Hello,

We lease and maintain equipment for hospitals. We need a wheeled delivery robot that takes small parcels to isolation wards, so that fewer staff have to walk in. A nurse loads it, picks the ward on a portrait touchscreen and sends it off. Ultraviolet light treats the load on the way, and only staff at the ward can open it. We would take 200 a year.

It should carry 20 kg in at least 30 litres, at 1 m/s or more. It must last an 8-hour shift at a mean draw of 110 W or less, and recharge within 5 hours. It shares corridors, lifts and 1:12 ramps with beds and people, so the most we can accept is 650 mm wide, 700 mm long, 1,250 mm high and 75 kg empty.

From full speed it must stop within 1 m, on a ramp too. If it touches someone, it must stop before it presses hard. A push of 15% of its weight at its top, from any direction, must not tip it over. It must hold on a ramp without power, yet staff must be able to push a dead one aside. It must not drive down stairs.

The ultraviolet light must go out when the door opens, even if one switch fails. The inside is wiped with disinfectant after each trip, and 250 ml spilt there must not reach the electrics.

It has to work with what we already have:
- 21.5-inch touch panels, 294 x 500 x 38 mm, VESA 100
- docks with two level contacts, 78 and 96 mm above the floor, for 25.6 V batteries (up to 29.2 V, 10 A)
- 13.56 MHz staff cards

Our technicians must be able to change the battery on site in 15 minutes.

We are aiming at a build cost of €9,000 each, with no more than €40,000 of tooling in all.

Regards,
Equipment purchasing

## Design

## Loads from ramps, stops and pushes

I budget 60 kg for the robot, but size wheels and brakes for 68 kg (about 665 N), since a steel base and a welded cabinet may run over. With 20 kg aboard that is 88 kg.

- A 1:12 ramp pulls back with 88 × 9.81 / 12 = 72 N.
- Eight hours at 110 W need 880 Wh. With 90% of the charge usable, that is 38 Ah at 25.6 V. Five hours at 10 A put back at most 50 Ah. I take 42 Ah.
- The height limit leaves room for screen and cargo back to back, above a low battery.

## Keeping the drive wheels on the floor

The robot turns on the spot by driving two wheels at different speeds. The question is what else it stands on.

| Choice | Option | At the brief's limits | Result |
|---|---|---|---|
| Supports | Two drive wheels, rear castor | Weight only 6 mm behind the axle: at 500 mm up it nods at 9.81 × 6 / 500 = 0.1 m/s² | Out |
| | Two drive wheels, three castors, all rigid | At a ramp's foot the drive wheels hang 14 × 245 / 410 = 8 mm clear | Out |
| | Drive wheel and front castor on a rocker each side, one rear castor | Chassis rests on three points, so the drive wheels stay loaded | Taken |
| Drive | Geared motor inboard of the wheel | 15 mm between rocker and battery | Out |
| | Motor inside the wheel | Leaves the middle to the battery | Taken |
| Skins | Injection moulded | A large steel tool for each skin, spread over 200 sets a year | Out on cost |
| | Thermoformed | Simple one-sided tools, openings routed | Taken |

Each rocker pivots 70 mm ahead of the drive axle. At a ramp's foot it tilts 3.7° against the chassis; rubber buffers allow 6° nose up and 3° nose down. At a crest it can reach the 3° buffer. A castor may then hang slightly, but the drive wheels stay down.

A free rocker would let the body nod, so two preloaded springs hold it level. The nose spring gives at 138 N × 63 mm = 8.7 N m and the tail spring at 107 N × 122 mm = 13 N m. A post carries each preload until the rocker moves, so on a level floor the springs take no load off any wheel. Stiffer nose springs would hold the body better but unload the drive wheels in a dip.

## Wheel, axle and brake

On the ramp, with 17 N of rolling drag and a start of 0.5 m/s², the pair pushes 72 + 17 + 44 = 133 N. On an 82.5 mm radius that is 5.5 N m a wheel; the motors give 7 N m lasting and 18 N m peak. At 140 rpm the 165 mm tyre runs at 1.2 m/s.

The loaded wheel presses 200 N, 61 mm from the rocker's face. Across the axle's flats (17 mm deep, with an 11 mm bore for the lead) this gives about 20 MPa. Tripled for shocks, and again for the flats' sharp ends, that is 180 MPa, where C45 steel endures about 250 MPa. A 6004 and a 6002 bearing carry the hub.

Spring-applied brakes of 8 N m hold 2 × 8 / 0.0825 = 194 N without power. A knob behind a window in the rear hatch frees both by cable.

## Touching people, and seeing stairs

Foam safety edges ring the skirt. Near obstacles the robot creeps at 0.1 m/s. It then needs 3 mm to trip, 5 mm for relay and brakes and 2 mm to stop: 10 mm of the 23 mm that the front edge gives, or 16 mm down a ramp. In a turn the rear corners need 9 mm of 17 mm.

A distance sensor meets the floor 1.1 m ahead of the castors, against a controlled stop of about 0.6 m. Drop sensors cover slow moves.

## A cargo room for ultraviolet light and spills

Lamps, disinfectant and liquid rule out a plastic lining. The room is stainless 304, welded along every seam, with coves along the floor's sides and no screws through floor or side walls. It measures 296 x 300 x 410 mm, or 36 litres. The sill stands 3.8 mm above the floor and holds back about 0.34 litres. A slotted shelf lifts off for cleaning.

A splash can pass the slots of the lamps' guard, and would get into open lamp holders. So each tube ends in waterproof caps, whose sleeves cover 10 mm of the glass, and the leads leave through grommets that grip them.

A magnetic door switch and a contact in the lock lie in series in the lamps' feed. Either one puts them out.

## Pieces and how they are made

No piece needs a steel mould at this volume.

| Pieces | Material | Process | What it asks of the shape |
|---|---|---|---|
| Shells, hatches, skirt, cap, bezel, door skin | ABS, 3 mm | Thermoformed, routed | Draft, round corners, oversize screw holes |
| Pods, scoop, lenses, lidar hood | Resin | Printed | Thin walls, bonded inserts |
| Base plate, bridge, brackets | Steel S235 | Laser-cut, bent where needed, powder coated | Few sheet thicknesses |
| Deck, roof, screen brackets | Aluminium 5052 | Laser-cut, bent | Clinch nuts where the back is closed |
| Cabinet, door lining | Stainless 304 | Laser-cut, bent; cabinet welded | Butt seams, no welded laps inside the cabinet |
| Rockers, forks, hinge blocks | Aluminium 6061 | Milled | Outlines cut from one side |
| Hubs and covers; axles | Aluminium 6061; steel C45 | Turned; axles also ground | Seats bored in one chucking |
| Tower uprights and rails | Aluminium 6063 | Sawn profile | Tapped ends |
| Spring cups, front foot | Acetal | Turned | One cup for both ends of a spring |

The 6.35 mm base plate keeps mass low down as well as carrying the wheels.

## Bought parts and leads

Motors, brakes, castors, battery, driver, safety relay, computer, sensors, lamps and lock are bought. The panel sits on two brackets with its VESA 100 holes. The dock's strips are at 78 and 96 mm, and the base plate is notched round the upper strip's studs.

Wheel leads leave through the hollow axles in slack loops. Battery power climbs through one grommet in the deck, and most data through another. Leads to shells and hatches part at plugs.

## Building it and getting back in

Drives, springs, bridge and tower are built on the bench. The drives go on the base plate first, then battery, bridge and tower. Skirt, roof and rear shell follow, then door, screen, the other shells, hatches and cap.

The battery leaves through the rear hatch, once its strap and rear stop are unscrewed, and has to be tilted over the skirt's rim. An unscrewed hatch stands on a small ledge, so one person can handle it.

## Against the brief

| Target | Verdict |
|---|---|
| 20 kg, 30 litres | Met: 12 kg on the floor and 8 kg on the shelf bend them at about 50 and 35 MPa, where 304 yields at 210 MPa; 36 litres, less 1.6 for the lamp guard |
| 1 m/s | Met: 1.2 m/s |
| 8 h at 110 W | Not shown: 968 Wh / 110 W = 8.8 h, but the 110 W is an estimate with no margin, and a pack that has lost a tenth of its charge falls short; the draw must come down, first by dimming the screen on the way |
| Recharge in 5 h | To be tested: with computer and screen asleep, about 9 of the dock's 10 A reach the battery, so 42 / 9 = 4.7 h; awake, about 7 A do, and it takes 6 h, so both must sleep on the dock |
| 650 x 700 x 1,250 mm | Met: 576 x 626 x 1,103 mm |
| 75 kg | Open: 60 kg budgeted, but the wheel loads as drawn add up to 68 kg, under a tenth below the limit; a full weight list has to be worked out, and the base plate or cabinet lightened if it runs over |
| Stop within 1 m | About 0.65 m down the ramp on brakes alone, if the tyres grip with half of their 400 N; to be tested, also on wet floors, where top speed must drop if they slip |
| Stop on touch; no stairs | To be tested; missed if someone steps in close at full speed, as the brakes then need 0.4 m: a safe speed past people and doorways has to be worked out |
| Tipping at 15% of weight | **Missed toward the rear corners and on a forward slant**; straight forward met by estimate, 116 N against 100 N; other directions to be tested |
| Hold on a ramp; push aside when dead | Met by calculation, 194 N against 72 N, for which the tyres need a grip of only about 0.2; hand release to be tested |
| Light out when the door opens | Met by the circuit |
| Load treated on the way; only staff can open | Lamps, card reader and lock are fitted; the dose, also in the parcels' shadows, to be tested |
| 250 ml spill | The floor holds it standing level; on a ramp it relies on the door seal, and a splash that passes the slotted lamp guard is kept out by the lamps' sealed caps and grommets: both to be tested. The ten screws through the wall behind the lamps must get seals, which aren't in the model yet |
| Disinfectant | Stainless inside; lamp caps, grommets, door seal and the ABS outside to be tested |
| Panel, dock, cards | Panel, cards and the dock's heights and voltage met; the dock's contacts must reach 34 mm in under the front safety edge, to be confirmed by the buyer and tested |
| Battery in 15 minutes | To be tested |
| Cost | Not costed, neither the €9,000 each nor the €40,000 of tooling; formed skins, laser-cut sheet, sawn profile and printed small pieces serve it, but both sums have to be priced before release |

At the corners the shortfall comes from the single rear castor. Empty, the robot should stand 100 N. Toward a rear corner it stands at most 665 × 155 / 1,100 = 94 N with the castors trailing, and 83 N after backing up; the rockers let it lean first, which lowers both. Using the full 650 mm of width would raise the 83 N only to about 89 N. A second rear castor would help at the corners, but needs a balancing beam of its own. With one the robot misses and could fall on someone, and the base plate sits too low for a beam, so it must get a small extra castor at each rear corner, fixed just clear of the floor. Their place and gap have to be worked out for the full push after the body has leaned, empty and with 20 kg aboard.

Forward, the front castors touch the floor 171 mm ahead of the centre of mass, so a level robot would stand 665 × 171 / 1,100 = 103 N. But the sprung body nods first, by estimate at 70 N on the stop button, and could lean up to 6° onto its buffers. That would carry its weight forward, and by estimate tip it at about 87 N. Stiffer nose springs would help, at the cost of grip in a dip. The stop button is on the rear, where a push sends the body forward. So an acetal foot is screwed under the front of the base plate, 15 mm clear of the floor; at the start of a ramp it needs 11 mm of that. It catches the body after a lean of about 5°, 233 mm ahead of the axle. The centre of mass is then by estimate 17 mm ahead of the axle. The nose springs still press each front castor down with about 120 N, 165 mm ahead of the axle, which leaves 425 N for the foot. So the robot stands (425 × 233 + 240 × 165 - 665 × 17) / 1,100 = 116 N.

A push about midway between sideways and forward also brings the body down on the foot, but then only one rocker helps to carry it. That rocker bears it at its pivot, 70 mm ahead of the axle and, on the line between its two wheels, 165 mm out. The line from there to the foot passes 154 mm from the centre of mass, so the robot stands by estimate only 665 × 154 / 1,100 = 93 N, and misses. So it must get a foot at each front corner too, whose place and gap have to be worked out along with those of the rear castors. Both pushes are to be tested, also with 20 kg aboard.

To the buyer: the model that follows still lacks the castors at the rear corners and the feet at the front corners. Both hold up its release: as drawn, a push toward a rear corner, or one that slants forward, can topple the robot.

design.py (build123d, millimetres) builds the pieces and their assembly, and ends with product, the parts list, where each made piece names the folder of its shop programs. Its other words: bodies: what moves as one, the first standing still; joins: how the copies of a body hold; joints: a tree, each at 0 in the pose drawn; stops: copies that meet at the end of a range; couples: gears, screws, belts and cables; followers: pushed along until they touch; rolls: how it runs on the floor; springs: their two ends; cables: drawn only; order: each copy with the way it comes from, and how far; show: about six seconds of the product at work; along: threaded on before the wire is fixed; carries: the load of its use; yearly: how many are made in a year; spec: the ratings, loads, sizes and flows of such a product; drives: what moves each axis; tools: tool points with their payload; tolerances: datums, sizes and fits that matter, by piece. Part 1 of 4:

FILE: design.py
"""Hospital delivery robot: a waisted tower with a portrait screen and a UV-lit cargo room, on two hub motors and three castors."""

import functools
import math
from itertools import pairwise

from build123d import *


LEFT, RIGHT = FRONT, REAR = SIDES = (-1, 1)  # signs of x and of y

# Stock and standards
WALL, SEAM, BOND = 3, 1, 0.1  # formed skin, gap between skins, glue line
SLAB, PLATE, SHEET, LINING, PANEL, THIN = 6.35, 3.04, 1.9, 1.52, 1.21, 0.91
BEND_RADIUS = {SLAB: 9, PLATE: 4, SHEET: 2.5, LINING: 1.6, PANEL: 1.3, THIN: 1}
PITCH = {3: 0.5, 4: 0.7, 5: 0.8, 6: 1, 8: 1.25}
CLEARANCE = {3: 3.4, 4: 4.5, 5: 5.5, 6: 6.6}
SKIN_HOLE, WAVE_WASHER = {4: 5.5, 5: 6.6}, 0.5  # formed skins stray and grow with heat: they float under spring washers
CLINCH = {4: (5.4, 7.9), 5: (6.4, 8.7)}  # hole, body
STANDOFF_HOLE, STANDOFF_LENGTH, BOARD = 4.2, 10, 1.6

SKIN_ROWS = [  # z, half width, half length, half width of the end face, its crown, front corner, rear corner, rear draft
    (40, 267, 283, 184, 16, 100, 100, 3),
    (124, 264, 276, 178, 16, 100, 100, 3),
    (260, 258, 261, 168, 15, 100, 100, 3),
    (400, 249, 234, 162, 11, 92, 92, 3),
    (450, 244, 219, 160, 6, 87, 84, 3),
    (520, 234, 200, 160, 0, 80, 66, 3),
    (650, 213, 200, 160, 0, 74, 46, 3),
    (740, 198, 200, 160, 0, 70, 40, 3),
    (790, 198, 200, 160, 0, 70, 40, 3),
    (880, 206, 200, 160, 0, 68, 40, 5),
    (1140, 225, 200, 160, 0, 64, 46, 10),
]
FRONT_DRAFT, TOWER_FACE = 3, 200
FOOT_Z, SEAM_Z, TOP_Z = 124, 400, 1086
BASE_RUN, TOWER_RUN, STATION, RUN_OFF = (80, 440), (360, 1120), 20, 15  # the skins run on past their trim lines

# Skirt, bumper and cap
SKIRT_TOP, SKIRT_FLOOR, SKIRT_OUT, SKIRT_DRAFT, SKIRT_EDGE, SKIRT_CUT = 122, 57, 5, 12, 16, 20  # the wheels' openings rise clear of the swivelling castors
BUMPER_HEIGHT, BUMPER_EDGE = 18, 7
FRONT_BUMPER, REAR_BUMPER = (123, 27, 40, -65), (96, 24, 34, -80)  # top, outset at the sides and at the end, y of its tips
CAP_RIM_Z, CAP_RIM, CAP_OUT, CAP_DRAFT, CAP_EDGE, CAP_HIP = 1082, 9, 4, 4, 5, 72
CONTACT_LENGTH, CONTACT_WIDTH, CONTACT_ZS, CONTACT_Y, CONTACT_STUD_X = 146, 9, (78, 96), -282, 50
CONTACT_BOSS, CONTACT_BOSS_Y, CONTACT_STUD, TERMINAL_GAP = 10, -266, 25, 6  # air between the studs' ends and the base plate

# Hatches
HATCH_TOP, HATCH_HALF_FOOT, HATCH_HALF_TOP, HATCH_CORNER, HATCH_BACK = 366, 176, 156, 25, 231.2
HATCH_SCREW_X, HATCH_SCREW_Z, TONGUE_X, TONGUE_SIZE = 164, 134, 118, (24, 40)
SLOT_WIDTH, SLOT_HEIGHT, SLOT_Z, ROUTED_CORNER = 286, 35, 208, 3.5
SONAR_D, SONAR_Z, REAR_SONAR_X = 20, 146, 110
PAD_SIZE, PAD_Z = (55, 25), 383
VENT_SIZE, VENT_PITCH, HATCH_VENTS, TOWER_VENTS = (70, 8), 16, (0, 250, 2, 4), (60, 470, 1, 3)  # x, z, columns, rows
LEDGE_WIDTH, LEDGE_YS, LEDGE_SCREW_Y = 34, (243, 266, 276.5), 251  # its heel, riser and lip

# Screen, scoop, lights and pods
SCREEN_Z, LIT_SIZE, MONITOR_SIZE, MONITOR_DEPTH, GLASS, VESA = 806, (268, 476), (294, 500), 36, 2, 100
BEZEL_HALF, BEZEL_FOOT, BEZEL_TOP, BEZEL_HEIGHT, BEZEL_DRAFTS = 158, 537, 1081, 15, (8, 15, 52)  # drafts: sides, foot, top
SCREEN_BORDER = 3  # unlit glass that shows round the lit area
BEZEL_WINDOW = tuple(size + 2 * SCREEN_BORDER for size in LIT_SIZE)
SCREEN_GAP, SCREEN_FOAM, SCREEN_FOAM_WIDTH = 3.5, 5, 6  # soft open-cell foam is squeezed into the gap
SCOOP_FOOT, SCOOP_TOP, SCOOP_HALF_FOOT, SCOOP_HALF_TOP, LOBE_R, LOBE_Z = 410, 522, 59, 31, 10, 525
SCOOP_SILL, SCOOP_BACK, PANE, THIN_PANE = 450, -192, 3, 1.5
LIGHT_Z, LIGHT_HEIGHT, LIGHT_PROUD, LIGHT_BACK, LIGHT_STEM, LIGHT_DEPTH, LIGHT_SCREW = 770, 30, 2.5, -132, 23, 10, 8.5
LIGHT_BOARD = (20, 26)
POD_FOOT, POD_SHOULDER, POD_TOP, POD_X, POD_FRONT, POD_BACK, POD_WALL = 914, 1017, 1070, 255, -128, -30, 2.5
POD_ROOT, POD_KNEE, POD_BLEND, POD_CHIN = 196, (231, 1036), 40, (34, 7.5)  # its top sweeps up into the shell; the chin under the window slopes back: run, rise
POD_PANE, POD_PANE_X, POD_PANE_Z = (25, 56), 235, 952
POD_SCREWS, POD_LEAD = [(934, -55), (1000, -75)], (965, -70)  # z, y

TRACK, WHEEL_D, TYRE_WIDTH, HUB_D = 416, 165, 42, 142
AXLE_Z = WHEEL_D / 2
RIM_D, RIM_THICK, TYRE_STRETCH = 149, 2.5, 2  # the tyre is stretched onto the hub, between its rim and the cover
HUB_BORE, HUB_FLOOR, HUB_WALL, HUB_NOSE, ROTOR_SPAN, STATOR_D = 124, 13, 15, 28, (-15, 9), 111  # along the axle, outward from the tyre's middle
ENCODER_RING, ENCODER_PLAY, ENCODER_GAP = (50, 68, 4), 0.04, 1  # bore, outside, thickness; its recess is bored with the bearing's seat, so it runs true within 0.05
HEAD_SIZE, HEAD_EAR, HEAD_SEAT, HEAD_POCKET, HEAD_SCREW_SPAN, HEAD_LEAD = (11, 31), 3, 2, 1.5, 20, (20, 22)  # the read head lies in a pocket of the stator's web
HEAD_AT = (sum(ENCODER_RING[:2]) / 4, 0)
COVER_FACE, COVER_BACK, COVER_BOSS, COVER_BOSS_D, COVER_PCD, BRAKE_PCD = -18, -27, -33, 72, 133, 58
INNER_BEARING, OUTER_BEARING = (20, 27, 42, 12), (15, 20.4, 32, 9)  # 6004 and 6002, sealed, with C3 clearance for their tight seats: bore, inner ring, outside, width
END_PLAY, RING_PRESS, JOURNAL_PLAY = 0.2, 0.025, 0.01  # the turning outer rings are tight (the tight end of N7, as the aluminium grows when warm) and the standing inner rings slide (g6); each lies against a shoulder
BUSH_PRESS, STATOR_PRESS = 0.04, 0.04
BRAKE_D, BRAKE_FACE, BRAKE_BACK, BRAKE_FLANGE, BRAKE_SQUARE, DISC_D, DISC_SPAN = 94, -39, -61, 3, 28, 84, (-45.5, -41.5)
LEVER_REACH, LEVER_Z, LEVER_SWING = 60, -53.5, 15  # the brake's hand release
RELEASE_X, RELEASE_Y, RELEASE_Z, RELEASE_CASE, RELEASE_HOLES, KNOB_TURN = -70, 200, 325, (44, 44, 16), [(-15, -15), (15, 15)], 90
FINGER_SLOT, KNOB_WINDOW = (0, 155, 80, 22, 10), (RELEASE_X, RELEASE_Z, 56, 56, 24)  # in the rear hatch: x, z, width, height, corner
AXLE_END, AXLE_FLATS, AXLE_BORE, AXLE_COLLAR, STATOR_SEAT, STATOR_FLAT, LEAD_HOLE = -96, 17, 11, -8, 24, 10.5, 7.5
# Each rocker carries a drive wheel and a front castor, and the chassis stands on the two pivots and the rear castor.
# So all five wheels keep their share of any load: empty, a drive wheel presses 165 N, a front castor 95 N and the rear one 145 N
ROCKER_THICK, ROCKER_LEG, ROCKER_TAIL, ROCKER_BELLY, ROCKER_TOP, ROCKER_NOSE, ROCKER_FILLET, AXLE_SLOT = 32, 60, 66, 126, 165, 30, 7, 20.2
ROCKER_X = TRACK / 2 + BRAKE_BACK - ROCKER_THICK / 2
FULCRUM_Y, FULCRUM_Z, FULCRUM_D, FULCRUM_LENGTH, BUSH_D, BUSH_LENGTH, NOSE_UP, NOSE_DOWN = -70, 150, 12, 60, 14, 12, 6, 3
FORK_SIZE, FORK_GAP, FORK_FLOOR, FORK_HOLES = (58, 38.1, 63.5), 34.2, 12, (46, 22)
BUFFER_SIZE, BUFFER_HOLE, BUFFER_YS = (30, 24, 6), 14, (-133, 52)
# Two preloaded springs hold each rocker level. A post through each buffer carries the preload until the rocker lifts the spring's cup, so at rest no wheel loses load.
# The nose spring (138 N, 13.8 N/mm) gives at 8.7 N m and the tail spring (107 N, 6 N/mm) at 13 N m: the empty body stands 70 N at the stop button and 97 N at the door handle.
# A stronger nose spring would unload the drive wheels: in a dip each keeps 95 N, which holds a stop of 1.5 m/s2, and at the foot of a 1:12 ramp 68 N, where 41 N are needed
NOSE_SPRING, TAIL_SPRING, SPRING_BORE, SPRING_LENGTH = (3, 7.5, 60), (2.5, 9, 68), 17, 50  # wire, active coils, free length; both share bore and fitted length
SEAT_Z, SEAT_CROWN, SEAT_SLOPE, SEAT_HALF, POST_SLOT, SLOT_SHIFT = 146, 20, 28, 15, (15, 22), 1  # the rocker's crowned seats, and its slots round the posts
SPRING_POST_FOOT, SPRING_POST_NECK, SPRING_POST_THREAD = 88, 111, 8  # each post is screwed up or down until its cup just touches the level rocker, and locked
GUIDE_D, GUIDE_THREAD, CUP_D, CUP_FLANGE, CUP_LENGTH, CUP_PLAY, CUP_LIFT = 8, 11, 26, 5, 17, 0.1, 7
GUIDE_LENGTH = SPRING_LENGTH + 2 * CUP_FLANGE
SPRING_POSTS = [(s * ROCKER_X, y) for s in SIDES for y in BUFFER_YS]
CLAMP_SCREW_Y, CLAMP_SIZE, CLAMP_GAP, FLAT_PLAY = 20, (25.4, 60, 12.7), 0.5, 0.2
BRAKE_HOLE_CIRCLE = 60  # eight holes, of which the top three are used
BRAKE_SCREWS = [(BRAKE_HOLE_CIRCLE / 2 * math.sin(a), BRAKE_HOLE_CIRCLE / 2 * math.cos(a)) for a in map(math.radians, (-45, 0, 45))]
CASTOR_D, CASTOR_TRAIL, CASTOR_HOLES, CASTOR_SIDE, CASTOR_PLATE, FRONT_CASTOR_Y, REAR_CASTOR_Y = 75, 25, 50, 66, 3, -190, 220
CASTORS = [(s * (ROCKER_X - CASTOR_HOLES / 2), FRONT_CASTOR_Y) for s in SIDES] + [(0, REAR_CASTOR_Y)]

# Chassis and tower frame
BASE_Z, PILLAR_D, PILLAR_LENGTH, POST_D, POST_LENGTH, UPRIGHT_LENGTH, PROFILE = 100, 19.05, 291, 12.7, 180, 648, 20
BASE_TOP = BASE_Z + SLAB
DECK_Z = BASE_TOP + PILLAR_LENGTH
DECK_TOP = DECK_Z + PLATE
ROOF_Z = DECK_TOP + UPRIGHT_LENGTH
ROOF_TOP = ROOF_Z + PLATE
BRIDGE_Z = BASE_TOP + POST_LENGTH
BRIDGE_TOP = BRIDGE_Z + PLATE
BASE_OUTLINE = [  # one quarter; it backs the skirt by the safety edges, and is notched for the tabs
    (34, 271), (66, 269), (133, 262.5), (140, 243), (192, 235), (206, 245), (229, 225), (245, 196), (251, 148), (238, 138)]
DECK_OUTLINE = [(100, 220), (165, 208), (227, 135)]
ROOF_OUTLINE = [(150, -150), (194, -110), (194, 0), (176, 165), (30, 165), (30, 140)]  # one half
WHEEL_NOTCH = [(72, 38), (143, 38), (143, 51), (173, 51), (173, 92), (260, 92)]  # lets a key reach the brake's screws
TERMINAL_NOTCH, TERMINAL_NOTCH_Y = 22, CONTACT_Y + CONTACT_STUD + TERMINAL_GAP  # round the upper charging strip's studs
NOSE_WINDOW, NOSE_WINDOW_X = (82, 84), 110  # round a rocker's nose and its castor
BRIDGE_OUTLINE = [(118, -78), (148, -116), (174, -116), (152, 90)]  # one half
TAB_WIDTH, TAB_ROOT, TAB_OVER = 24, 36, 9
PILLARS = [(s * x, y) for x, y in ((195, -125), (195, 110), (125, 190)) for s in SIDES]
POSTS = [(s * x, y) for x, y in ((160, -104), (140, 78)) for s in SIDES]
SKIRT_SPACER, SKIRT_SPACERS = 40, [(s * x, y) for x, y in ((220, -155), (220, 155), (145, 220)) for s in SIDES] + [(0, -208)]
FRONT_FOOT, FOOT_D, FOOT_GAP = (0, -236), 30, 15  # catches the body when a push makes it nod; the start of a 1:12 ramp takes 11 mm of the gap
CAP_SPACER, CAP_SPACERS = 45, [(s * 105, e * 95) for s in SIDES for e in SIDES] + [(0, 0)]
CAP_TOP = ROOF_TOP + CAP_SPACER + WALL
SLOT_MOUTH, SLOT_LIP, SLOT_ROOM, SLOT_DEPTH, PROFILE_BORE = 6, 1.8, 11, 6.2, 4.2  # 20 x 20 profile, slot 6
SQUARE_WASHER, RAIL_HOLE = 3, 6
BASE_GROMMETS, DECK_GROMMETS, GROMMET_HOLE = [(-70, -92), (70, -92), (-25, -170)], [(5, 160), (110, -125)], (22, 36, 10)

# Cargo room and door
BAY_HALF, LINER_HALF, LINER_FRONT, LINER_FOOT, LINER_TOP, COVE = 151, 149, -106, 573, 985, 6  # the liner stands clear of the uprights
LINER_FACE, LINER_MIDDLE = LINER_FRONT + PANEL, (LINER_FOOT + LINER_TOP) / 2
UPRIGHT_X, UPRIGHT_YS = BAY_HALF + PROFILE / 2, (-85, 150)
UPRIGHTS = [(s * UPRIGHT_X, y) for y in UPRIGHT_YS for s in SIDES]
RAIL_ZS, STUD_X, STUD_LENGTH = (LINER_FOOT - PROFILE / 2, LINER_TOP + PROFILE / 2), 100, 35
SHELF_Z, SHELF_HALF, SHELF_YS, RUNNER_WIDTH, PEG_D, PEG_LENGTH = LINER_MIDDLE + 18, 124, (-60, 188), 44, 5, 8
SHELF_PEGS = [(s * 111, y) for s in SIDES for y in (SHELF_YS[0] + 18, SHELF_YS[1] - 18)]
FRAME_FACE, FRAME_HALF, FRAME_ZS, FRAME_LEG = TOWER_FACE - WALL, 155, (532, 1080), 24
FRAME_BACK = FRAME_FACE - SHEET
MOUTH_HALF, MOUTH_ZS, SHELL_MOUTH = 128, (578, 975), (143, 559, 1012)  # the sill holds back a spill of 0.3 l
GASKET_OUT, GASKET_WIDTH, GASKET_HEIGHT, GASKET_CORNER = 7, 8, 6, 20
DOOR_HALF, DOOR_ZS, DOOR_Y, DOOR_SKIN, DOOR_SWING = 150, (552, 1018), 201.5, 17, 110
PIVOT, EAR_R, PIN_D, PIN_LENGTH, PIN_PRESS, STOP_REACH = Vector(-DOOR_HALF, 213), 7.5, 6, 20, 0.03, 25
LINING_RIM, LINING_CORNER, EDGE_BREAK = PIVOT.Y + EAR_R, 8, 0.3
TOOLING_X, TOOLING_SPAN = -135, 438  # two holes outside the seal hold the lining on the mill, and vent the hollow door
STOP_PIN = PIVOT + Vector(STOP_REACH, EAR_R + PIN_D / 2).rotate(Axis.Z, DOOR_SWING)
HINGE_THICK, HINGE_FOOT, HINGE_SCREW_XS, HINGE_BAR = 15, 13.5, (-132, -114), (290, 19)
DETENT_REACH, DETENT_D, DETENT_LENGTH, DETENT_BALL, DETENT_STROKE, DETENT_SEAT = 20, 8, 12, 6.5, 2, 4  # two balls of 12 N hold the open door with 0.4 N m
DETENT = PIVOT + Vector(DETENT_REACH, 0).rotate(Axis.Z, DOOR_SWING)
SLEEVE_D, HINGE_SLEEVE, HANDLE_SLEEVE = 8, 4, 18  # hinges and handle are screwed to steel through sleeves, past the plastic
HINGE_BACK = FRAME_FACE + HINGE_SLEEVE
HINGE_ZS = (DOOR_ZS[0] - 1 - HINGE_THICK / 2, DOOR_ZS[1] + 1.5 + HINGE_THICK / 2)
LOCK_X, LOCK_Y, LOCK_Z, LOCK_THROW, LOCK_SCREW_XS, BOLT = 85, 181, 1000, 10, (32, 48), 8
STRIKE_X, STRIKE_HALF, STRIKE_TIP, STRIKE_EYE, STRIKE_PLAY, FEELER_D, FEELER_STROKE = 94, 10.5, LOCK_Y - 9, (10, 13), 0.2, 4, 2
DOOR_SWITCH_X, HANDLE_X, HANDLE_Z, HANDLE_SPAN = 126, 115, 800, 96
LAMP_X, LAMP_Z, LAMP_LENGTH, LAMP_OUT, HOLDER, LAMP_SLEEVE, LAMP_LEAD = 42, 778, 288, 20, 12, 10, 20
GUARD_HALF, GUARD_DEPTH, GUARD_LENGTH, GUARD_SCREWS = 64, 37, 330, [(s * 75, LAMP_Z + e * 140) for s in SIDES for e in SIDES]
BALLAST_Z, BALLAST_LENGTH, BALLAST_SCREWS = 702, 124, 100
BRACKET_ZS = (70, 175)  # above and below the middle of the screen
BRACKET_SCREW_ZS = [SCREEN_Z + z for z in (-165, -85, 85, 165)]
STOP_Z, RESET_X, MAIN_SWITCH_AT, PANEL_HOLE, ANTENNA_X = 1059, 60, (-70, 472), 22.5, 130

# Electrics
BATTERY_SIZE, BATTERY_Y, STRAP_Y, STRAP_WIDTH, BATTERY_PLAY, SETTING = (200, 220, 165), 50, 100, 25.4, 0.5, 4
STRAP_GAP, STRAP_FOAM, STRAP_FOOT = 3.5, 5, 25
STRAP_HALF, STRAP_HEIGHT = BATTERY_SIZE[0] / 2 + 2 * BATTERY_PLAY, BATTERY_SIZE[2] + STRAP_GAP
LIDAR_Y, LIDAR_SPACER, LIDAR_HOLES, LIDAR_PLATE, HOOD_BACK = -226, 55, 48, (120, 60), -188
LIDAR_Z = BASE_TOP + LIDAR_SPACER + PLATE
LIDAR_FEET = [(s * 52, LIDAR_Y + e * 15) for s in SIDES for e in SIDES]
HOOD_LEGS = [(s * 39, LIDAR_Y + e * 19) for s in SIDES for e in SIDES]
DROP_SENSORS, DROP_SCREW, DROP_WINDOW = [(s * x, y) for x, y in ((196, -200), (100, 238)) for s in SIDES], 11, 20
EDGE_LEAD = (177, 142)  # where the safety edges' leads climb
CAMERA_FOOT_Y, CAMERA_TILT, CAMERA_RISE, CAMERA_SCREW_X = -118, 25, 100, 22
CAMERA_FEET = [(s * CAMERA_SCREW_X, CAMERA_FOOT_Y + 20) for s in SIDES]
STAIR_RISE, STAIR_SCREW_X, STAIR_SIZE = 23, 13, (36, 18, 14)  # above the camera; its beam meets the floor 1.1 m ahead of the castors
UNITS = {  # flanged boxes: centre and level, size, screw pattern
    "Contactor": ((-55, -128, BASE_TOP), (44, 40, 55), (58, 0)),
    "Safety relay": ((45, -130, BASE_TOP), (96, 45, 100), (110, 0)),
    "Motor driver": ((-66, 0, BRIDGE_TOP), (97, 126, 31), (70, 140)),
    "Computer": ((-75, 20, DECK_TOP), (130, 140, 50), (100, 154)),
    "Converter": ((-72, 150, DECK_TOP), (60, 70, 32), (74, 0)),
    "Speaker": ((80, 165, DECK_TOP), (60, 30, 34), (74, 0)),
    "Main fuse": ((0, 197, DECK_Z), (52, 22, 22), (66, 0)),  # hangs under the deck, behind the rear hatch
}
UNIT_FLANGE = 2
RISERS, CLIP_ZS = {"pod": -67, "antenna": -15, "door": -42, "lamps": 35, "stop": 60, "lock": 105}, (680, 880)  # y of the leads that climb the liner; two on the left
FAN_AT, FAN_SIZE, FAN_HOLES, FAN_DEPTH = (75, 85), 80, 71.5, 25
POWER_BOARD_AT, POWER_BOARD, CONTROL_BOARD_AT, CONTROL_BOARD, BOARD_INSET = (55, 0), (110, 110), (78, -25), (120, 90), 5
FUSE_X, POWER_PLUGS = -10, {"sense": (40, -26), "precharge": (-48, -4), **{name: (-36, y) for name, y in (("battery", 34), ("drives", 10), ("converter", -10), ("safety", -25), ("charge", -40))}}
CONTROL_PLUGS = {
    **{name: (x, 34) for name, x in (("supply", -44), ("fan", -16), ("lock", -1), ("lamps", 14), ("left light", 29), ("right light", 43))},
    **{name: (x, -34) for name, x in (("computer", -44), ("driver", -31), ("sonars", -16), ("sense", 0), ("reader", 16), ("stop", 31), ("door", 44))}, "battery": (-44, -23)}


# ---------------------------------------------------------------- features

def facing(point, way):
    """A place at a point, with its z along a direction."""
    return Plane(Vector(point), z_dir=Vector(way)).location


def upon(points, z):
    return [Pos(x, y, z) for x, y in points]


def beneath(points, z):
    return [Pos(x, y, z) * Rot(180, 0, 0) for x, y in points]


def pattern(centre, dx, dy):
    """The corners of a rectangle, or the ends of a line if one side is 0."""
    return sorted({(centre[0] + s * dx / 2, centre[1] + e * dy / 2) for s in SIDES for e in SIDES})


def bolt_circle(d, count):
    return [(d / 2 * math.cos(k * math.tau / count), d / 2 * math.sin(k * math.tau / count)) for k in range(count)]


def mirrored(half):
    return half + [(-x, y) for x, y in reversed(half)]


def quartered(quarter):
    return mirrored([(x, -y) for x, y in quarter] + quarter[::-1])


def block(x0, x1, y0, y1, z0, z1, mode=Mode.ADD):
    with Locations(((x0 + x1) / 2, (y0 + y1) / 2, (z0 + z1) / 2)):
        Box(abs(x1 - x0), abs(y1 - y0), abs(z1 - z0), mode=mode)


def rounds(places, d, z0, z1, mode=Mode.ADD):
    with Locations(*[place * Pos(0, 0, (z0 + z1) / 2) for place in places]):
        Cylinder(d / 2, abs(z1 - z0), mode=mode)


def holes(places, d, depth, above=0):
    rounds(places, d, -depth, above, Mode.SUBTRACT)


def drilled_depth(d, depth):
    return depth + 3 * PITCH[d]


def tapped(places, d, depth):
    """Blind threads, drilled three pitches deeper."""
    core, floor = (d - PITCH[d]) / 2, -drilled_depth(d, depth)
    hole = Solid.revolve(Face(Wire.make_polygon([(r, 0, z) for r, z in ((0, 0), (d / 2, 0), (d / 2, -depth), (core, -depth), (core, floor), (0, floor - 0.6 * core))])), 360, Axis.Z)
    add([hole.moved(place) for place in places], mode=Mode.SUBTRACT)


def turned(profile):
    """Revolves (radius, z) corners about Z."""
    revolve(Face(Wire.make_polygon([(r, 0, z) for r, z in profile])), Axis.Z)


def outline_of(points, radius=0, plane=Plane.XY):
    with BuildSketch() as sketch:
        add(Face(Wire.make_polygon(points)))
        if radius:
            fillet(sketch.vertices(), radius)
    return plane * sketch.sketch


def window(half, low, high, radius):
    """A rounded rectangle, centred on x = 0, that stands in the XZ plane."""
    return outline_of(mirrored([(half, low), (half, high)]), radius, Plane.XZ)


def folded(points, thickness, plane=Plane.XY, inner=None):
    """The section of a bent sheet: one face runs through the points, and the metal lies to its left."""
    points = [Vector(p) for p in points]
    ways = [(b - a).normalized() for a, b in pairwise(points)]
    lefts = [Vector(-w.Y, w.X) for w in ways]
    edges = [Edge.make_line(points[k], points[k] + lefts[k] * thickness) for k in (0, -1)]
    for depth in (0, thickness):
        here = points[0] + lefts[0] * depth
        for corner, (u, v), (m, n) in zip(points[1:], pairwise(ways), pairwise(lefts)):
            hand = math.copysign(1, u.cross(v).Z)
            radius = (inner or BEND_RADIUS[thickness]) + thickness * (hand > 0)
            centre = corner - u * radius * math.tan(math.radians(u.get_angle(v)) / 2) + m * radius * hand
            arc = [centre - w * (radius * hand - depth) for w in (m, (m + n).normalized(), n)]
            edges += [Edge.make_line(here, arc[0]), Edge.make_three_point_arc(*arc)]
            here = arc[2]
        edges.append(Edge.make_line(here, points[-1] + lefts[-1] * depth))
    return plane * Face(Wire(edges))


def hat(half, height, foot):
    """A hat section's outer face, with the metal under its crown and its feet on the ground."""
    return [(half + foot, 0), (half, 0), (half, height), (-half, height), (-half, 0), (-half - foot, 0)]


# ---------------------------------------------------------------- the skin

def skin_row(z):
    """The sizes of SKIN_ROWS at any height, on curves that never overshoot the rows."""
    rows, last = SKIN_ROWS, len(SKIN_ROWS) - 2
    k = max(0, min(last, sum(row[0] <= z for row in rows) - 1))

    def slope(i, c):
        p, q = ((rows[j + 1][c] - rows[j][c]) / (rows[j + 1][0] - rows[j][0]) for j in (max(i - 1, 0), min(i, last)))
        return 2 * p * q / (p + q) if p * q > 0 else 0

    h = rows[k + 1][0] - rows[k][0]
    t = (z - rows[k][0]) / h
    return [(1 + 2 * t) * (1 - t) ** 2 * rows[k][c] + t * (1 - t) ** 2 * h * slope(k, c)
            + t * t * (3 - 2 * t) * rows[k + 1][c] + t * t * (t - 1) * h * slope(k + 1, c) for c in range(1, 8)]


def half_plan(row, end, z, side_in=0, end_in=0, past=0, shrink=0):
    """Five edges round the front or rear half: drafted side, corner, crowned face, corner, side."""
    wide, reach, flat = (size - shrink for size in row[:3])
    crown, corner, draft = row[3], row[4 + (end > 0)], math.tan(math.radians(row[6] if end > 0 else FRONT_DRAFT))
    shoulder = reach - crown - corner
    a = Vector(wide - side_in + draft * past, -end * past, z)
    b = Vector(wide - side_in - draft * shoulder, end * shoulder, z)
    c = Vector(flat, end * (reach - crown - end_in), z)
    b1 = b + Vector(-draft, end) * 0.55 * abs(c.Y - b.Y)
    c1 = c + Vector(1, -end * 2 * crown / flat) * 0.55 * (b.X - c.X)
    runs = [(a, b), (b, b1, c1, c), (c, Vector(0, c.Y + end * 2 * crown, z), Vector(-c.X, c.Y, z))]
    runs += [[Vector(-p.X, p.Y, z) for p in reversed(run)] for run in runs[1::-1]]
    return [Edge.make_bezier(*run) for run in runs]


@functools.cache
def skin(end, run, inset=0):
    """The front or rear half of the body as a solid; with an inset, the room inside it, which runs on past the middle."""
    sections = []
    for z in range(run[0], run[1] + 1, STATION):
        side_in, end_in = (inset * math.hypot(1, (above - below) / 2) for above, below in zip(skin_row(z + 1)[:2], skin_row(z - 1)))
        edges = half_plan(skin_row(z), end, z, side_in, end_in, RUN_OFF * (inset > 0))
        sections.append(Wire(edges + [Edge.make_line(edges[-1] @ 1, edges[0] @ 0)]))
    return Solid.make_loft(sections)


def seat(surface, u, z, outward):
    """A place on the skin with its z along the normal and its y upward."""
    point = surface(u, z)
    normal = (surface(u + 0.01, z) - point).cross(surface(u, z + 0.01) - point).normalized()
    normal *= math.copysign(1, normal.dot(Vector(outward)))
    return Plane(point, Vector(0, 0, 1).cross(normal), normal).location


def side_seat(side, y, z):
    def surface(y, z):
        row = skin_row(z)
        return Vector(side * (row[0] - abs(y) * math.tan(math.radians(row[6] if y > 0 else FRONT_DRAFT))), y, z)
    return seat(surface, y, z, (side, 0, 0))


def end_seat(end, x, z):
    def surface(x, z):
        _, reach, flat, crown = skin_row(z)[:4]
        return Vector(x, end * (reach - crown * (x / flat) ** 2), z)
    return seat(surface, x, z, (0, end, 0))


def light_seat(side):
    return seat(lambda t, z: half_plan(skin_row(z), FRONT, z)[2 - side] @ t, 0.5, LIGHT_Z, (side, 0, 0))


def inside(place, depth=WALL + BOND):
    """The place behind a seat, facing inward."""
    return place * Pos(0, 0, -depth) * Rot(0, 180, 0)


def stacked(level, runs, longer=0):
    """A solid with the skin's whole plan at one level, longer at each end, lofted through runs of (outset, z) or (outset, z, shrink)."""
    def plan(out, z, shrink=0):
        return Wire([edge for end in SIDES for edge in half_plan(skin_row(level), end, z, -out, -out - longer, 0, shrink)])
    first, *others = (Solid.make_loft([plan(*step) for step in run]) for run in runs)
    return first.fuse(*others)


def arc_run(out, z, radius, start, stop):
    return [(out + radius * math.cos(a), z + radius * math.sin(a)) for a in (math.radians(start + (stop - start) * k / 4) for k in range(5))]


@functools.cache
def skirt_body(inset=0, top=SKIRT_TOP):
    lean, z = math.tan(math.radians(SKIRT_DRAFT)), SKIRT_FLOOR + SKIRT_EDGE
    out = SKIRT_OUT - (SKIRT_TOP - z) * lean - SKIRT_EDGE / math.cos(math.radians(SKIRT_DRAFT))
    edge = arc_run(out, z, SKIRT_EDGE - inset, -90, -SKIRT_DRAFT)
    return stacked(FOOT_Z, [edge, [edge[-1], (edge[-1][0] + (top - edge[-1][1]) * lean, top)]])


@functools.cache
def cap_body(inset=0, foot=CAP_RIM_Z):
    z = CAP_RIM_Z + CAP_RIM - CAP_EDGE
    edge = arc_run(CAP_OUT - CAP_EDGE, z, CAP_EDGE - inset, CAP_DRAFT, 80)
    rim = (edge[0][0] + (edge[0][1] - foot) * math.tan(math.radians(CAP_DRAFT)), foot)
    return stacked(TOP_Z, [[rim, edge[0]], edge, [edge[-1], (edge[-1][0], CAP_TOP - inset, CAP_HIP)]])


def pan_body(half, low, high, height, drafts, corner, inset=0, past=0):
    """A shallow drafted pan on the XY plane; drafts are those of its sides, its low and its high end."""
    def plan(z):
        side, foot, top = (z * math.tan(a) + inset / math.cos(a) for a in map(math.radians, drafts))
        return outline_of(mirrored([(half - side, low + foot), (half - side, high - top)]), corner - inset, Plane.XY.offset(z)).wire()
    pan = Solid.make_loft([plan(-past), plan(height - inset)], ruled=True)
    return pan.fillet(2 * WALL - inset, pan.faces().sort_by(Axis.Z)[-1].edges())


def bezel_body(inset=0, past=0):
    return pan_body(BEZEL_HALF, BEZEL_FOOT - SCREEN_Z, BEZEL_TOP - SCREEN_Z, BEZEL_HEIGHT, BEZEL_DRAFTS, 14, inset, past)


def door_body(inset=0, past=0):
    half = (DOOR_ZS[1] - DOOR_ZS[0]) / 2 - LINING - 2
    return pan_body(DOOR_HALF - 1, -half, half, DOOR_SKIN, (5, 5, 5), 16, inset, past)


def hatch_outline(out=0):
    taper = (HATCH_HALF_FOOT - HATCH_HALF_TOP) / (HATCH_TOP - FOOT_Z)
    return outline_of(mirrored([(HATCH_HALF_FOOT + out + 40 * taper, FOOT_Z - 40), (HATCH_HALF_TOP + out, HATCH_TOP + out)]), HATCH_CORNER + out, Plane.XZ)


def scoop_outline(out=0):
    with BuildSketch() as sketch:
        add(outline_of(mirrored([(SCOOP_HALF_FOOT + out, SCOOP_FOOT - out), (SCOOP_HALF_TOP + out, SCOOP_TOP + out)])))
        fillet(sketch.vertices().group_by(Axis.Y)[-1], 13 + out)
        fillet(sketch.vertices().group_by(Axis.Y)[0], 4 + out)
        with Locations((0, LOBE_Z)):
            Circle(LOBE_R + out)
    return Plane.XZ * sketch.sketch


def vent_outlines(x, z, columns, rows):
    with BuildSketch(Plane.XZ) as sketch, Locations((x, z)), GridLocations(VENT_SIZE[0] + VENT_PITCH, VENT_PITCH, columns, rows):
        SlotOverall(*VENT_SIZE)
    return sketch.sketch


def hand_hole(x, z, wide, high, corner, inset=0):
    return window(wide / 2 - inset, z - high / 2 + inset, z + high / 2 - inset, corner - inset).moved(Pos(x, 0))


LIDAR_SLOT = window(SLOT_WIDTH / 2, SLOT_Z - SLOT_HEIGHT / 2, SLOT_Z + SLOT_HEIGHT / 2, ROUTED_CORNER)
MONITOR_WINDOW = window(MONITOR_SIZE[0] / 2 + 2, SCREEN_Z - MONITOR_SIZE[1] / 2 - 2, SCREEN_Z + MONITOR_SIZE[1] / 2 + 2, ROUTED_CORNER)
DOOR_WINDOW = window(*SHELL_MOUTH, 8)


# ---------------------------------------------------------------- places

def both_sides(ys, z):
    return [side_seat(side, y, z) for y in ys for side in SIDES]


FOOT_SEATS, UNDER_SEAM_SEATS = both_sides((-115, 115), 135), both_sides((-110, 110), 374)
OVER_SEAM_SEATS, TOP_SEATS, WAIST_SEATS = both_sides((-60, 60), 423), both_sides((-60, 60), 1070), both_sides((20,), LIGHT_Z)
HATCH_SEATS = [end_seat(end, s * HATCH_SCREW_X, HATCH_SCREW_Z) for end in SIDES for s in SIDES]
SKIN_SEATS = OVER_SEAM_SEATS[2:] + TOP_SEATS[2:] + OVER_SEAM_SEATS[:2] + TOP_SEATS[:2] + FOOT_SEATS + UNDER_SEAM_SEATS + WAIST_SEATS + [place * Pos(0, 0, 2 * BOND) for place in HATCH_SEATS]
TONGUE_SEATS = [inside(end_seat(end, s * TONGUE_X, HATCH_TOP - 8), WALL + 3 * BOND) for end in SIDES for s in SIDES]
SONAR_SEATS = [end_seat(FRONT, 0, SONAR_Z)] + [end_seat(REAR, s * REAR_SONAR_X, SONAR_Z + 20) for s in SIDES]
SWITCH_SEATS = [end_seat(REAR, 0, STOP_Z), end_seat(REAR, *MAIN_SWITCH_AT), end_seat(REAR, RESET_X, STOP_Z)]
POD_SEATS = [side_seat(side, y, z) for side in SIDES for z, y in POD_SCREWS]
POD_LEAD_SEATS = both_sides(POD_LEAD[1:], POD_LEAD[0])
LIGHT_SEATS = [light_seat(side) for side in SIDES]
READER_SEAT = end_seat(FRONT, 0, PAD_Z)
EDGE_SEATS = [facing((x, end * EDGE_LEAD[1], edge[0] - BUMPER_HEIGHT / 2), (1, 0, 0)) for x, end, edge in ((260, FRONT, FRONT_BUMPER), (254, REAR, REAR_BUMPER))]  # where the safety edges' leads come in
RELEASE_SEAT = Plane((RELEASE_X, RELEASE_Y, RELEASE_Z), (-1, 0, 0), (0, 1, 0)).location
RELEASE_SCREW_SEATS = [inside(RELEASE_SEAT * Pos(*hole), SHEET) for hole in RELEASE_HOLES]
RELEASE_FEET = pattern((RELEASE_X, RELEASE_Y + 11), 24, 0)
HINGE_SEATS = [facing((x, FRAME_FACE, z), (0, 1, 0)) for z in HINGE_ZS for x in HINGE_SCREW_XS]
LOCK_SEATS = [facing((x, FRAME_FACE, LOCK_Z), (0, 1, 0)) for x in LOCK_SCREW_XS]
HANDLE_SEATS = [facing((x, DOOR_Y, z), (0, -1, 0)) for x, z in pattern((HANDLE_X, HANDLE_Z), 0, HANDLE_SPAN)]
TOOLING_SEATS = [facing((x, DOOR_Y, z), (0, -1, 0)) for x, z in pattern((TOOLING_X, sum(DOOR_ZS) / 2), 0, TOOLING_SPAN)]
CONTACT_SEATS = [facing((s * CONTACT_STUD_X, CONTACT_Y, z), (0, -1, 0)) for z in CONTACT_ZS for s in SIDES]
BEZEL_PLACE = Plane.XZ.location * Pos(0, SCREEN_Z, TOWER_FACE + BOND)
GLASS_PLACE = BEZEL_PLACE * Pos(0, 0, BEZEL_HEIGHT - WALL - SCREEN_GAP)
MONITOR_BACK = GLASS_PLACE.position.Y + GLASS + MONITOR_DEPTH
DOOR_PLACE = Plane((0, DOOR_Y + LINING + BOND, sum(DOOR_ZS) / 2), (-1, 0, 0), (0, 1, 0)).location
HANDLE_HOLES = pattern((-HANDLE_X, HANDLE_Z - sum(DOOR_ZS) / 2), 0, HANDLE_SPAN)
WHEELS = [Plane((s * TRACK / 2, 0, AXLE_Z), (0, 0, 1), (s, 0, 0)).location for s in SIDES]  # z outward, x up
ROCKERS = [Pos(s * ROCKER_X, 0, 0) for s in SIDES]
CASTOR_BOLTS = [hole for castor in CASTORS for hole in pattern(castor, CASTOR_HOLES, CASTOR_HOLES)]
NOSE_SCREWS, CASTOR_SCREWS = ([(x, y) for x, y in CASTOR_BOLTS if (abs(x) == ROCKER_X) == through_rocker] for through_rocker in (True, False))
FORK_SCREWS = [hole for s in SIDES for hole in pattern((s * ROCKER_X, FULCRUM_Y), *FORK_HOLES)]
LEDGE_SCREWS = [hole for end in SIDES for hole in pattern((0, end * LEDGE_SCREW_Y), 18, 0)]
STOP_SCREWS = pattern((0, BATTERY_Y), 80, BATTERY_SIZE[1] + 2 * (BATTERY_PLAY + 15))
STRAP_SCREWS = pattern((0, STRAP_Y), BATTERY_SIZE[0] + 2 * 17, 0)
DROP_SCREWS = [hole for sensor in DROP_SENSORS for hole in pattern(sensor, 2 * DROP_SCREW, 0)]
UNIT_SCREWS = {name: pattern(at, *screws) for name, (at, _, screws) in UNITS.items()}
BASE_SCREWS = UNIT_SCREWS["Contactor"] + UNIT_SCREWS["Safety relay"]
DECK_SCREWS = UNIT_SCREWS["Computer"] + UNIT_SCREWS["Converter"] + UNIT_SCREWS["Speaker"]
UNDER_DECK_SCREWS = UNIT_SCREWS["Main fuse"] + RELEASE_FEET
FAN_SCREWS = pattern(FAN_AT, FAN_HOLES, FAN_HOLES)
POWER_SCREWS, CONTROL_SCREWS = (pattern(at, size[0] - 2 * BOARD_INSET, size[1] - 2 * BOARD_INSET) for at, size in ((POWER_BOARD_AT, POWER_BOARD), (CONTROL_BOARD_AT, CONTROL_BOARD)))
CAMERA_PLACE = Pos(0, CAMERA_FOOT_Y, DECK_TOP) * Rot(90 + CAMERA_TILT, 0, 0) * Pos(0, CAMERA_RISE, 0)
CAMERA_SCREWS = pattern((0, 0), 2 * CAMERA_SCREW_X, 0) + pattern((0, STAIR_RISE), 2 * STAIR_SCREW_X, 0)
STUDS = [(s * STUD_X, y) for y in UPRIGHT_YS for s in SIDES]
STUD_SEATS = beneath(STUDS, LINER_FOOT) + upon(STUDS, LINER_TOP)
BRACKET_SEATS = [facing((s * (BAY_HALF + PROFILE), UPRIGHT_YS[0], z), (s, 0, 0)) for z in BRACKET_SCREW_ZS for s in SIDES]
RAIL_SEATS = [Plane((s * (BAY_HALF + PROFILE), y, z), (0, 1, 0), (s, 0, 0)).location for s in SIDES for z in RAIL_ZS for y in UPRIGHT_YS]
CLIP_SEATS = [Plane((s * LINER_HALF, y, z), (0, 1, 0), (s, 0, 0)).location for s, count in ((LEFT, 2), (RIGHT, 6)) for y in list(RISERS.values())[:count] for z in CLIP_ZS]
HOLDER_POINTS = [(s * LAMP_X, LAMP_Z + e * (LAMP_LENGTH + HOLDER + 1) / 2) for s in SIDES for e in SIDES]
LAMP_LEAD_POINTS = [(x - math.copysign(LAMP_LEAD, x), z) for x, z in HOLDER_POINTS]
BALLAST_POINTS = pattern((0, BALLAST_Z), 0, BALLAST_SCREWS)


def on_liner(points, way):
    """Places on the liner's front wall: on its outside (FRONT) or its inside (REAR)."""
    return [facing((x, LINER_FACE if way > 0 else LINER_FRONT, z), (0, way, 0)) for x, z in points]


# ---------------------------------------------------------------- skins and fittings

def shell(end, run, low, high):
    add(skin(end, run))
    add(skin(end, run, WALL), mode=Mode.SUBTRACT)
    block(-300, 300, end * SEAM / 2, end * 300, low, high, Mode.INTERSECT)


def skin_holes(places, d):
    holes(places, d, WALL + 3, 2)


def cut_through(outline, end):
    extrude(outline, 300, dir=(0, end, 0), mode=Mode.SUBTRACT)


BASE_SHELL_HOLES = [(FOOT_SEATS[:2] + UNDER_SEAM_SEATS[:2], SKIN_HOLE[4])]
TOWER_FRONT_HOLES = [(OVER_SEAM_SEATS[:2] + TOP_SEATS[:2], SKIN_HOLE[4]), (POD_SEATS, CLEARANCE[4]), (POD_LEAD_SEATS, 10), (LIGHT_SEATS, LIGHT_STEM + 0.5)]
TOWER_REAR_HOLES = [(OVER_SEAM_SEATS[2:] + TOP_SEATS[2:] + WAIST_SEATS, SKIN_HOLE[4]), ([place * Pos(0, 0, WALL) for place in HINGE_SEATS], SLEEVE_D + 3), (SWITCH_SEATS, PANEL_HOLE)]
FRONT_HATCH_HOLES = [(HATCH_SEATS[:2], SKIN_HOLE[4]), (SONAR_SEATS[:1], SONAR_D + 0.5)]
REAR_HATCH_HOLES = [(HATCH_SEATS[2:], SKIN_HOLE[4]), (SONAR_SEATS[1:], SONAR_D + 0.5)]


def make_base_shell():
    with BuildPart() as part:
        shell(FRONT, BASE_RUN, FOOT_Z, SEAM_Z - SEAM / 2)
        cut_through(hatch_outline(SEAM), FRONT)
        for places, d in BASE_SHELL_HOLES:
            skin_holes(places, d)
    return part.part


def hatch(end, openings, drilled):
    with BuildPart() as part:
        shell(end, BASE_RUN, FOOT_Z, SEAM_Z)
        extrude(hatch_outline(), 300, dir=(0, end, 0), mode=Mode.INTERSECT)
        for opening in openings:
            cut_through(opening, end)
        block(-200, 200, 0, end * HATCH_BACK, FOOT_Z, SEAM_Z, Mode.SUBTRACT)  # the top corners lie flat for routing
        for places, d in drilled:
            skin_holes(places, d)
    return part.part


def make_front_hatch():
    return hatch(FRONT, [LIDAR_SLOT], FRONT_HATCH_HOLES)


def make_rear_hatch():  # the battery's way out
    return hatch(REAR, [vent_outlines(*HATCH_VENTS), hand_hole(*FINGER_SLOT), hand_hole(*KNOB_WINDOW)], REAR_HATCH_HOLES)


def make_tower_front():
    with BuildPart() as part:
        shell(FRONT, TOWER_RUN, SEAM_Z + SEAM / 2, TOP_Z)
        cut_through(MONITOR_WINDOW, FRONT)
        cut_through(scoop_outline(), FRONT)
        for places, d in TOWER_FRONT_HOLES:
            skin_holes(places, d)
    return part.part


def make_tower_rear():
    with BuildPart() as part:
        shell(REAR, TOWER_RUN, SEAM_Z + SEAM / 2, TOP_Z)
        cut_through(DOOR_WINDOW, REAR)
        cut_through(vent_outlines(*TOWER_VENTS), REAR)
        for places, d in TOWER_REAR_HOLES:
            skin_holes(places, d)
    return part.part


def make_top_cap():
    with BuildPart() as part:
        add(cap_body())
        add(cap_body(WALL, CAP_RIM_Z - 5), mode=Mode.SUBTRACT)
        skin_holes(upon(CAP_SPACERS, CAP_TOP), SKIN_HOLE[5])
    return part.part


def skirt_openings():
    with BuildSketch() as sketch:
        sweep = CASTOR_TRAIL + CASTOR_D / 2 + 2.5
        with Locations(CASTORS[2]):
            Circle(sweep)
        with Locations(*[(x, y - 3) for x, y in CASTORS[:2]]):  # these swing fore and aft with their rockers
            SlotCenterToCenter(18, 2 * sweep, rotation=90)
        with GridLocations(2 * 170, 0, 2, 1):
            RectangleRounded(140, WHEEL_D + 22, 10)
    return sketch.sketch


def make_skirt():
    with BuildPart() as part:
        add(skirt_body())
        add(skirt_body(WALL, SKIRT_TOP + RUN_OFF), mode=Mode.SUBTRACT)
        extrude(skirt_openings(), SKIRT_FLOOR + SKIRT_CUT, dir=(0, 0, 1), mode=Mode.SUBTRACT)
        skin_holes(beneath(SKIRT_SPACERS, SKIRT_FLOOR), SKIN_HOLE[5])
        holes(beneath(DROP_SENSORS, SKIRT_FLOOR), DROP_WINDOW, WALL + 4)
        holes(beneath([FRONT_FOOT], SKIRT_FLOOR), FOOT_D + 3, WALL + 4)
        holes(EDGE_SEATS, 6, 10, 5)
        holes(CONTACT_SEATS, CONTACT_BOSS + 1, 20)
    return part.part


def safety_edge(end, high, side_out, end_out, tips):
    out, low = side_out - BUMPER_EDGE, high - BUMPER_HEIGHT
    under, over = arc_run(out, low + BUMPER_EDGE, BUMPER_EDGE, -90, 0), arc_run(out, high - BUMPER_EDGE, BUMPER_EDGE, 0, 90)
    with BuildPart() as part:
        add(stacked(FOOT_Z, [under, [under[-1], over[0]], over], end_out - side_out))
        add(skirt_body(-2 * BOND, SKIRT_TOP + RUN_OFF), mode=Mode.SUBTRACT)
        block(-300, 300, tips, end * 330, low - 1, high + 1, Mode.INTERSECT)
    return part.part


def make_bumper_edge():
    return safety_edge(FRONT, *FRONT_BUMPER)


def make_rear_edge():  # guards the rear as the robot backs off its dock, and the flanks and corners that swing out as it turns
    return safety_edge(REAR, *REAR_BUMPER)

def make_bezel():
    with BuildPart() as part:
        add(bezel_body())
        add(bezel_body(WALL, 5), mode=Mode.SUBTRACT)
        with BuildSketch():
            RectangleRounded(*BEZEL_WINDOW, ROUTED_CORNER)
        extrude(amount=BEZEL_HEIGHT, mode=Mode.SUBTRACT)
    return part.part


def make_screen_gasket():
    with BuildPart() as part:
        with BuildSketch():
            RectangleRounded(*(size + 2 + 2 * SCREEN_FOAM_WIDTH for size in BEZEL_WINDOW), 8)
            RectangleRounded(BEZEL_WINDOW[0] + 2, BEZEL_WINDOW[1] + 2, ROUTED_CORNER, mode=Mode.SUBTRACT)
        extrude(amount=SCREEN_FOAM)
    return part.part


def make_scoop():
    lip = end_seat(FRONT, 0, SCOOP_FOOT).position.Y + WALL
    floor = [(lip - 20, SCOOP_FOOT), (lip + 2, SCOOP_FOOT), (SCOOP_BACK - PANE, SCOOP_SILL), (SCOOP_BACK, SCOOP_SILL)]
    with BuildPart() as part:
        extrude(scoop_outline(5).moved(Pos(0, SCOOP_BACK + WALL, 0)), 60, dir=(0, -1, 0))
        add(skin(FRONT, (TOWER_RUN[0], 580), WALL + 2 * BOND), mode=Mode.INTERSECT)
        with BuildPart(mode=Mode.SUBTRACT):
            extrude(outline_of(floor + [(SCOOP_BACK, BEZEL_FOOT), (lip - 20, BEZEL_FOOT)], 0, Plane.YZ), 70, both=True)
            extrude(scoop_outline(-BOND), 300, dir=(0, -1, 0), mode=Mode.INTERSECT)
        extrude(outline_of([(lip + 3, SCOOP_FOOT - 6), (SCOOP_BACK + 8, SCOOP_SILL + 2), (SCOOP_BACK + 8, SCOOP_FOOT - 6)], 0, Plane.YZ), 70, both=True, mode=Mode.SUBTRACT)
        cut_through(window(31, SCOOP_SILL + 7, SCOOP_SILL + 46, 4), FRONT)  # the camera's aperture
        cut_through(window(14, SCOOP_SILL + 30, SCOOP_SILL + 63, 4), FRONT)  # the stair sensor's
    return part.part


def make_red_window():
    with BuildPart() as part:
        extrude(scoop_outline(-0.5).moved(Pos(0, SCOOP_BACK - BOND, 0)), PANE, dir=(0, -1, 0))
        block(-70, 70, 0, -300, SCOOP_SILL + 0.4, BEZEL_FOOT, Mode.INTERSECT)
    return part.part


def light_lens(side):
    run, place = (LIGHT_Z - 2 * STATION, LIGHT_Z + 2 * STATION), light_seat(side)
    with BuildPart() as part:
        add(skin(FRONT, run, -LIGHT_PROUD))
        add(skin(FRONT, run, -2 * BOND), mode=Mode.SUBTRACT)
        with BuildSketch(Plane.XZ.offset(-LIGHT_BACK)), Locations((side * (BEZEL_HALF + 41), LIGHT_Z)):
            RectangleRounded(80, LIGHT_HEIGHT, 5)
        extrude(amount=90, mode=Mode.INTERSECT)
        rounds([place], LIGHT_STEM, -LIGHT_DEPTH, 0.5)  # stem
        holes([inside(place, LIGHT_DEPTH)], 12, 6)
        holes([inside(place, LIGHT_DEPTH) * Pos(0, e * LIGHT_SCREW) for e in SIDES], 1.8, 7)
    return part.part


def make_left_lens():
    return light_lens(LEFT)


def make_right_lens():
    return light_lens(RIGHT)


@functools.cache
def make_right_pod():
    def body(inset):
        (run, rise), foot, front = POD_CHIN, POD_FOOT + inset, POD_FRONT + inset
        shoulder, knee = (POD_X - inset, POD_SHOULDER - inset / 2), (POD_KNEE[0] - 0.7 * inset, POD_KNEE[1] - 0.7 * inset)
        with BuildSketch() as face:
            add(outline_of([(POD_ROOT, foot), (POD_X - 3 - inset, foot), shoulder, knee, (POD_ROOT + 12 - 1.2 * inset, POD_TOP), (POD_ROOT, POD_TOP)]))
            for corner, radius in ((shoulder, 14 - inset), (knee, POD_BLEND + inset)):
                fillet(face.vertices().sort_by_distance(corner)[0], radius)
        with BuildPart() as lump:
            extrude(Plane.XZ.offset(-POD_BACK + inset) * face.sketch, POD_BACK - POD_FRONT - 2 * inset, dir=(0, -1, 0))
            fillet([edge for edge in lump.edges() if edge.center().X > POD_ROOT + 1 and edge.center().Z < POD_TOP - 1], 4 - inset)
            chin = [(front, foot), (front + run, foot), (front, foot + rise)]
            extrude(outline_of(chin, 0, Plane.YZ.offset(POD_PANE_X)), POD_PANE[0] / 2 + inset, both=True, mode=Mode.SUBTRACT)
        return lump.part

    pane = Plane.XZ.location * Pos(POD_PANE_X, POD_PANE_Z, -POD_FRONT)
    with BuildPart() as part:
        add(body(0))
        add(body(POD_WALL), mode=Mode.SUBTRACT)
        rounds(POD_SEATS[2:], 12, -3, 12)  # screw bosses and their webs
        for z, y in POD_SCREWS:
            block(200, POD_X, y - 1.5, y + 1.5, z - 5, z + 5)
        add(body(0), mode=Mode.INTERSECT)
        add(skin(FRONT, (880, 1080), -BOND), mode=Mode.SUBTRACT)
        holes([inside(place, -BOND) for place in POD_SEATS[2:]], 5 + BOND, 9, 1)
        with BuildSketch(Plane(pane)):
            RectangleRounded(POD_PANE[0] + 0.6, POD_PANE[1] + 0.6, 2.3)
        extrude(amount=-THIN_PANE - BOND, mode=Mode.SUBTRACT)
        with BuildSketch(Plane(pane)):
            RectangleRounded(POD_PANE[0] - 10, POD_PANE[1] - 16, 2)
        extrude(amount=-POD_WALL, mode=Mode.SUBTRACT)
    return part.part


def make_left_pod():
    with BuildPart() as part:
        add(mirror(make_right_pod(), Plane.YZ, mode=Mode.PRIVATE))
    return part.part


def make_pod_window():
    with BuildPart() as part:
        with BuildSketch():
            RectangleRounded(*POD_PANE, 2)
        extrude(amount=THIN_PANE)
    return part.part


def make_reader_pad():
    with BuildPart() as part:
        with BuildSketch():
            SlotOverall(*PAD_SIZE)
        extrude(amount=THIN_PANE)
    return part.part


def make_hatch_tongue():
    with BuildPart() as part:
        with BuildSketch():
            RectangleRounded(*TONGUE_SIZE, 4)
        extrude(amount=WALL)
    return part.part


def make_seam_tab():  # bonded to the front shell and screwed to the rear one
    x, lean = skin_row(LIGHT_Z)[0] - WALL - 1.3 * BOND, math.tan(math.radians(FRONT_DRAFT))
    with BuildPart() as part:
        extrude(outline_of([(x - 32 * lean, -32), (x, 0), (x - 32 * lean, 32), (x - 12, 32), (x - 12, 8), (x - 5, -4), (x - 5, -32)]), 10, both=True)
        holes([Pos(0, 0, -LIGHT_Z) * WAIST_SEATS[1]], 5, 18)
    return part.part


def make_contact_block():
    middle = sum(CONTACT_ZS) / 2
    with BuildPart() as part:
        extrude(window(CONTACT_LENGTH / 2 + 4, middle - 17, middle + 17, 4).moved(Pos(0, CONTACT_Y + 0.5, 0)), 25, dir=(0, 1, 0))
        add(skirt_body(-2 * BOND), mode=Mode.SUBTRACT)
        rounds(CONTACT_SEATS, CONTACT_BOSS, CONTACT_Y - CONTACT_BOSS_Y, -2)  # through the skirt
        for z in CONTACT_ZS:
            extrude(window(CONTACT_LENGTH / 2 + 0.3, z - CONTACT_WIDTH / 2 - 0.3, z + CONTACT_WIDTH / 2 + 0.3, 2).moved(Pos(0, CONTACT_Y, 0)), LINING, dir=(0, 1, 0), mode=Mode.SUBTRACT)
        holes(CONTACT_SEATS, CLEARANCE[3], 20)
    return part.part


def make_charging_strip():
    with BuildPart() as part:
        with BuildSketch():
            RectangleRounded(CONTACT_LENGTH, CONTACT_WIDTH, 2)
            with GridLocations(2 * CONTACT_STUD_X, 0, 2, 1):
                Circle(1.5, mode=Mode.SUBTRACT)
        extrude(amount=-LINING)
    return part.part


def make_lidar_hood():
    floor, roof, half = SLOT_Z - SLOT_HEIGHT / 2 - 0.5, SLOT_Z + SLOT_HEIGHT / 2 + 0.5, SLOT_WIDTH / 2
    def plan(out):
        return outline_of(mirrored([(half + 2 + out, -290), (half + 2 + out, LIDAR_Y + out), (50 + out, HOOD_BACK + out)]))
    with BuildPart() as part:
        extrude(plan(POD_WALL).moved(Pos(0, 0, floor - POD_WALL)), roof - floor + 2 * POD_WALL, dir=(0, 0, 1))
        extrude(plan(0).moved(Pos(0, 0, floor)), roof - floor, dir=(0, 0, 1), mode=Mode.SUBTRACT)
        add(skin(FRONT, (160, 260), WALL + 1.5), mode=Mode.INTERSECT)
        holes(upon([(0, LIDAR_Y)], floor), 59, POD_WALL)
        rounds(upon(HOOD_LEGS, 0), 10, LIDAR_Z, floor - 1)
        holes(beneath(HOOD_LEGS, LIDAR_Z), 4 + BOND, 8)
    return part.part


# ---------------------------------------------------------------- chassis and tower frame

def tabs(seats, level, up, thickness=PLATE):
    """Tabs bent up (1) or down (-1) from a plate's face, each at the slope of the skin that is screwed to it."""
    for place in seats:
        face = Plane(place * Pos(0, 0, -WALL - BOND))
        out = Vector(face.z_dir.X, face.z_dir.Y)
        rise, lean = abs(face.origin.Z - level), up * face.z_dir.Z / out.length
        plane = Plane((face.origin.X, face.origin.Y, level), out, out.cross(Vector(0, 0, up)))
        extrude(folded([(rise * lean - TAB_ROOT, 0), (rise * lean, 0), (-TAB_OVER * lean, rise + TAB_OVER)], thickness, plane), TAB_WIDTH / 2, both=True)


def tab_holes(seats, d, thickness=PLATE):
    holes(seats, d, WALL + thickness + 1)


def setting_slots(places, d, depth):
    """Slots along y, for screws that fix a setting."""
    for place in places:
        with BuildSketch(Plane(place.position, (0, 1, 0), Plane(place).z_dir)) as slot:
            SlotOverall(d + SETTING, d)
        extrude(slot.sketch, depth, mode=Mode.SUBTRACT)


def pierced(*sets):
    """Round holes in the sketch in hand: (diameter, points), ..."""
    for d, points in sets:
        with Locations(*points):
            Circle(d / 2, mode=Mode.SUBTRACT)
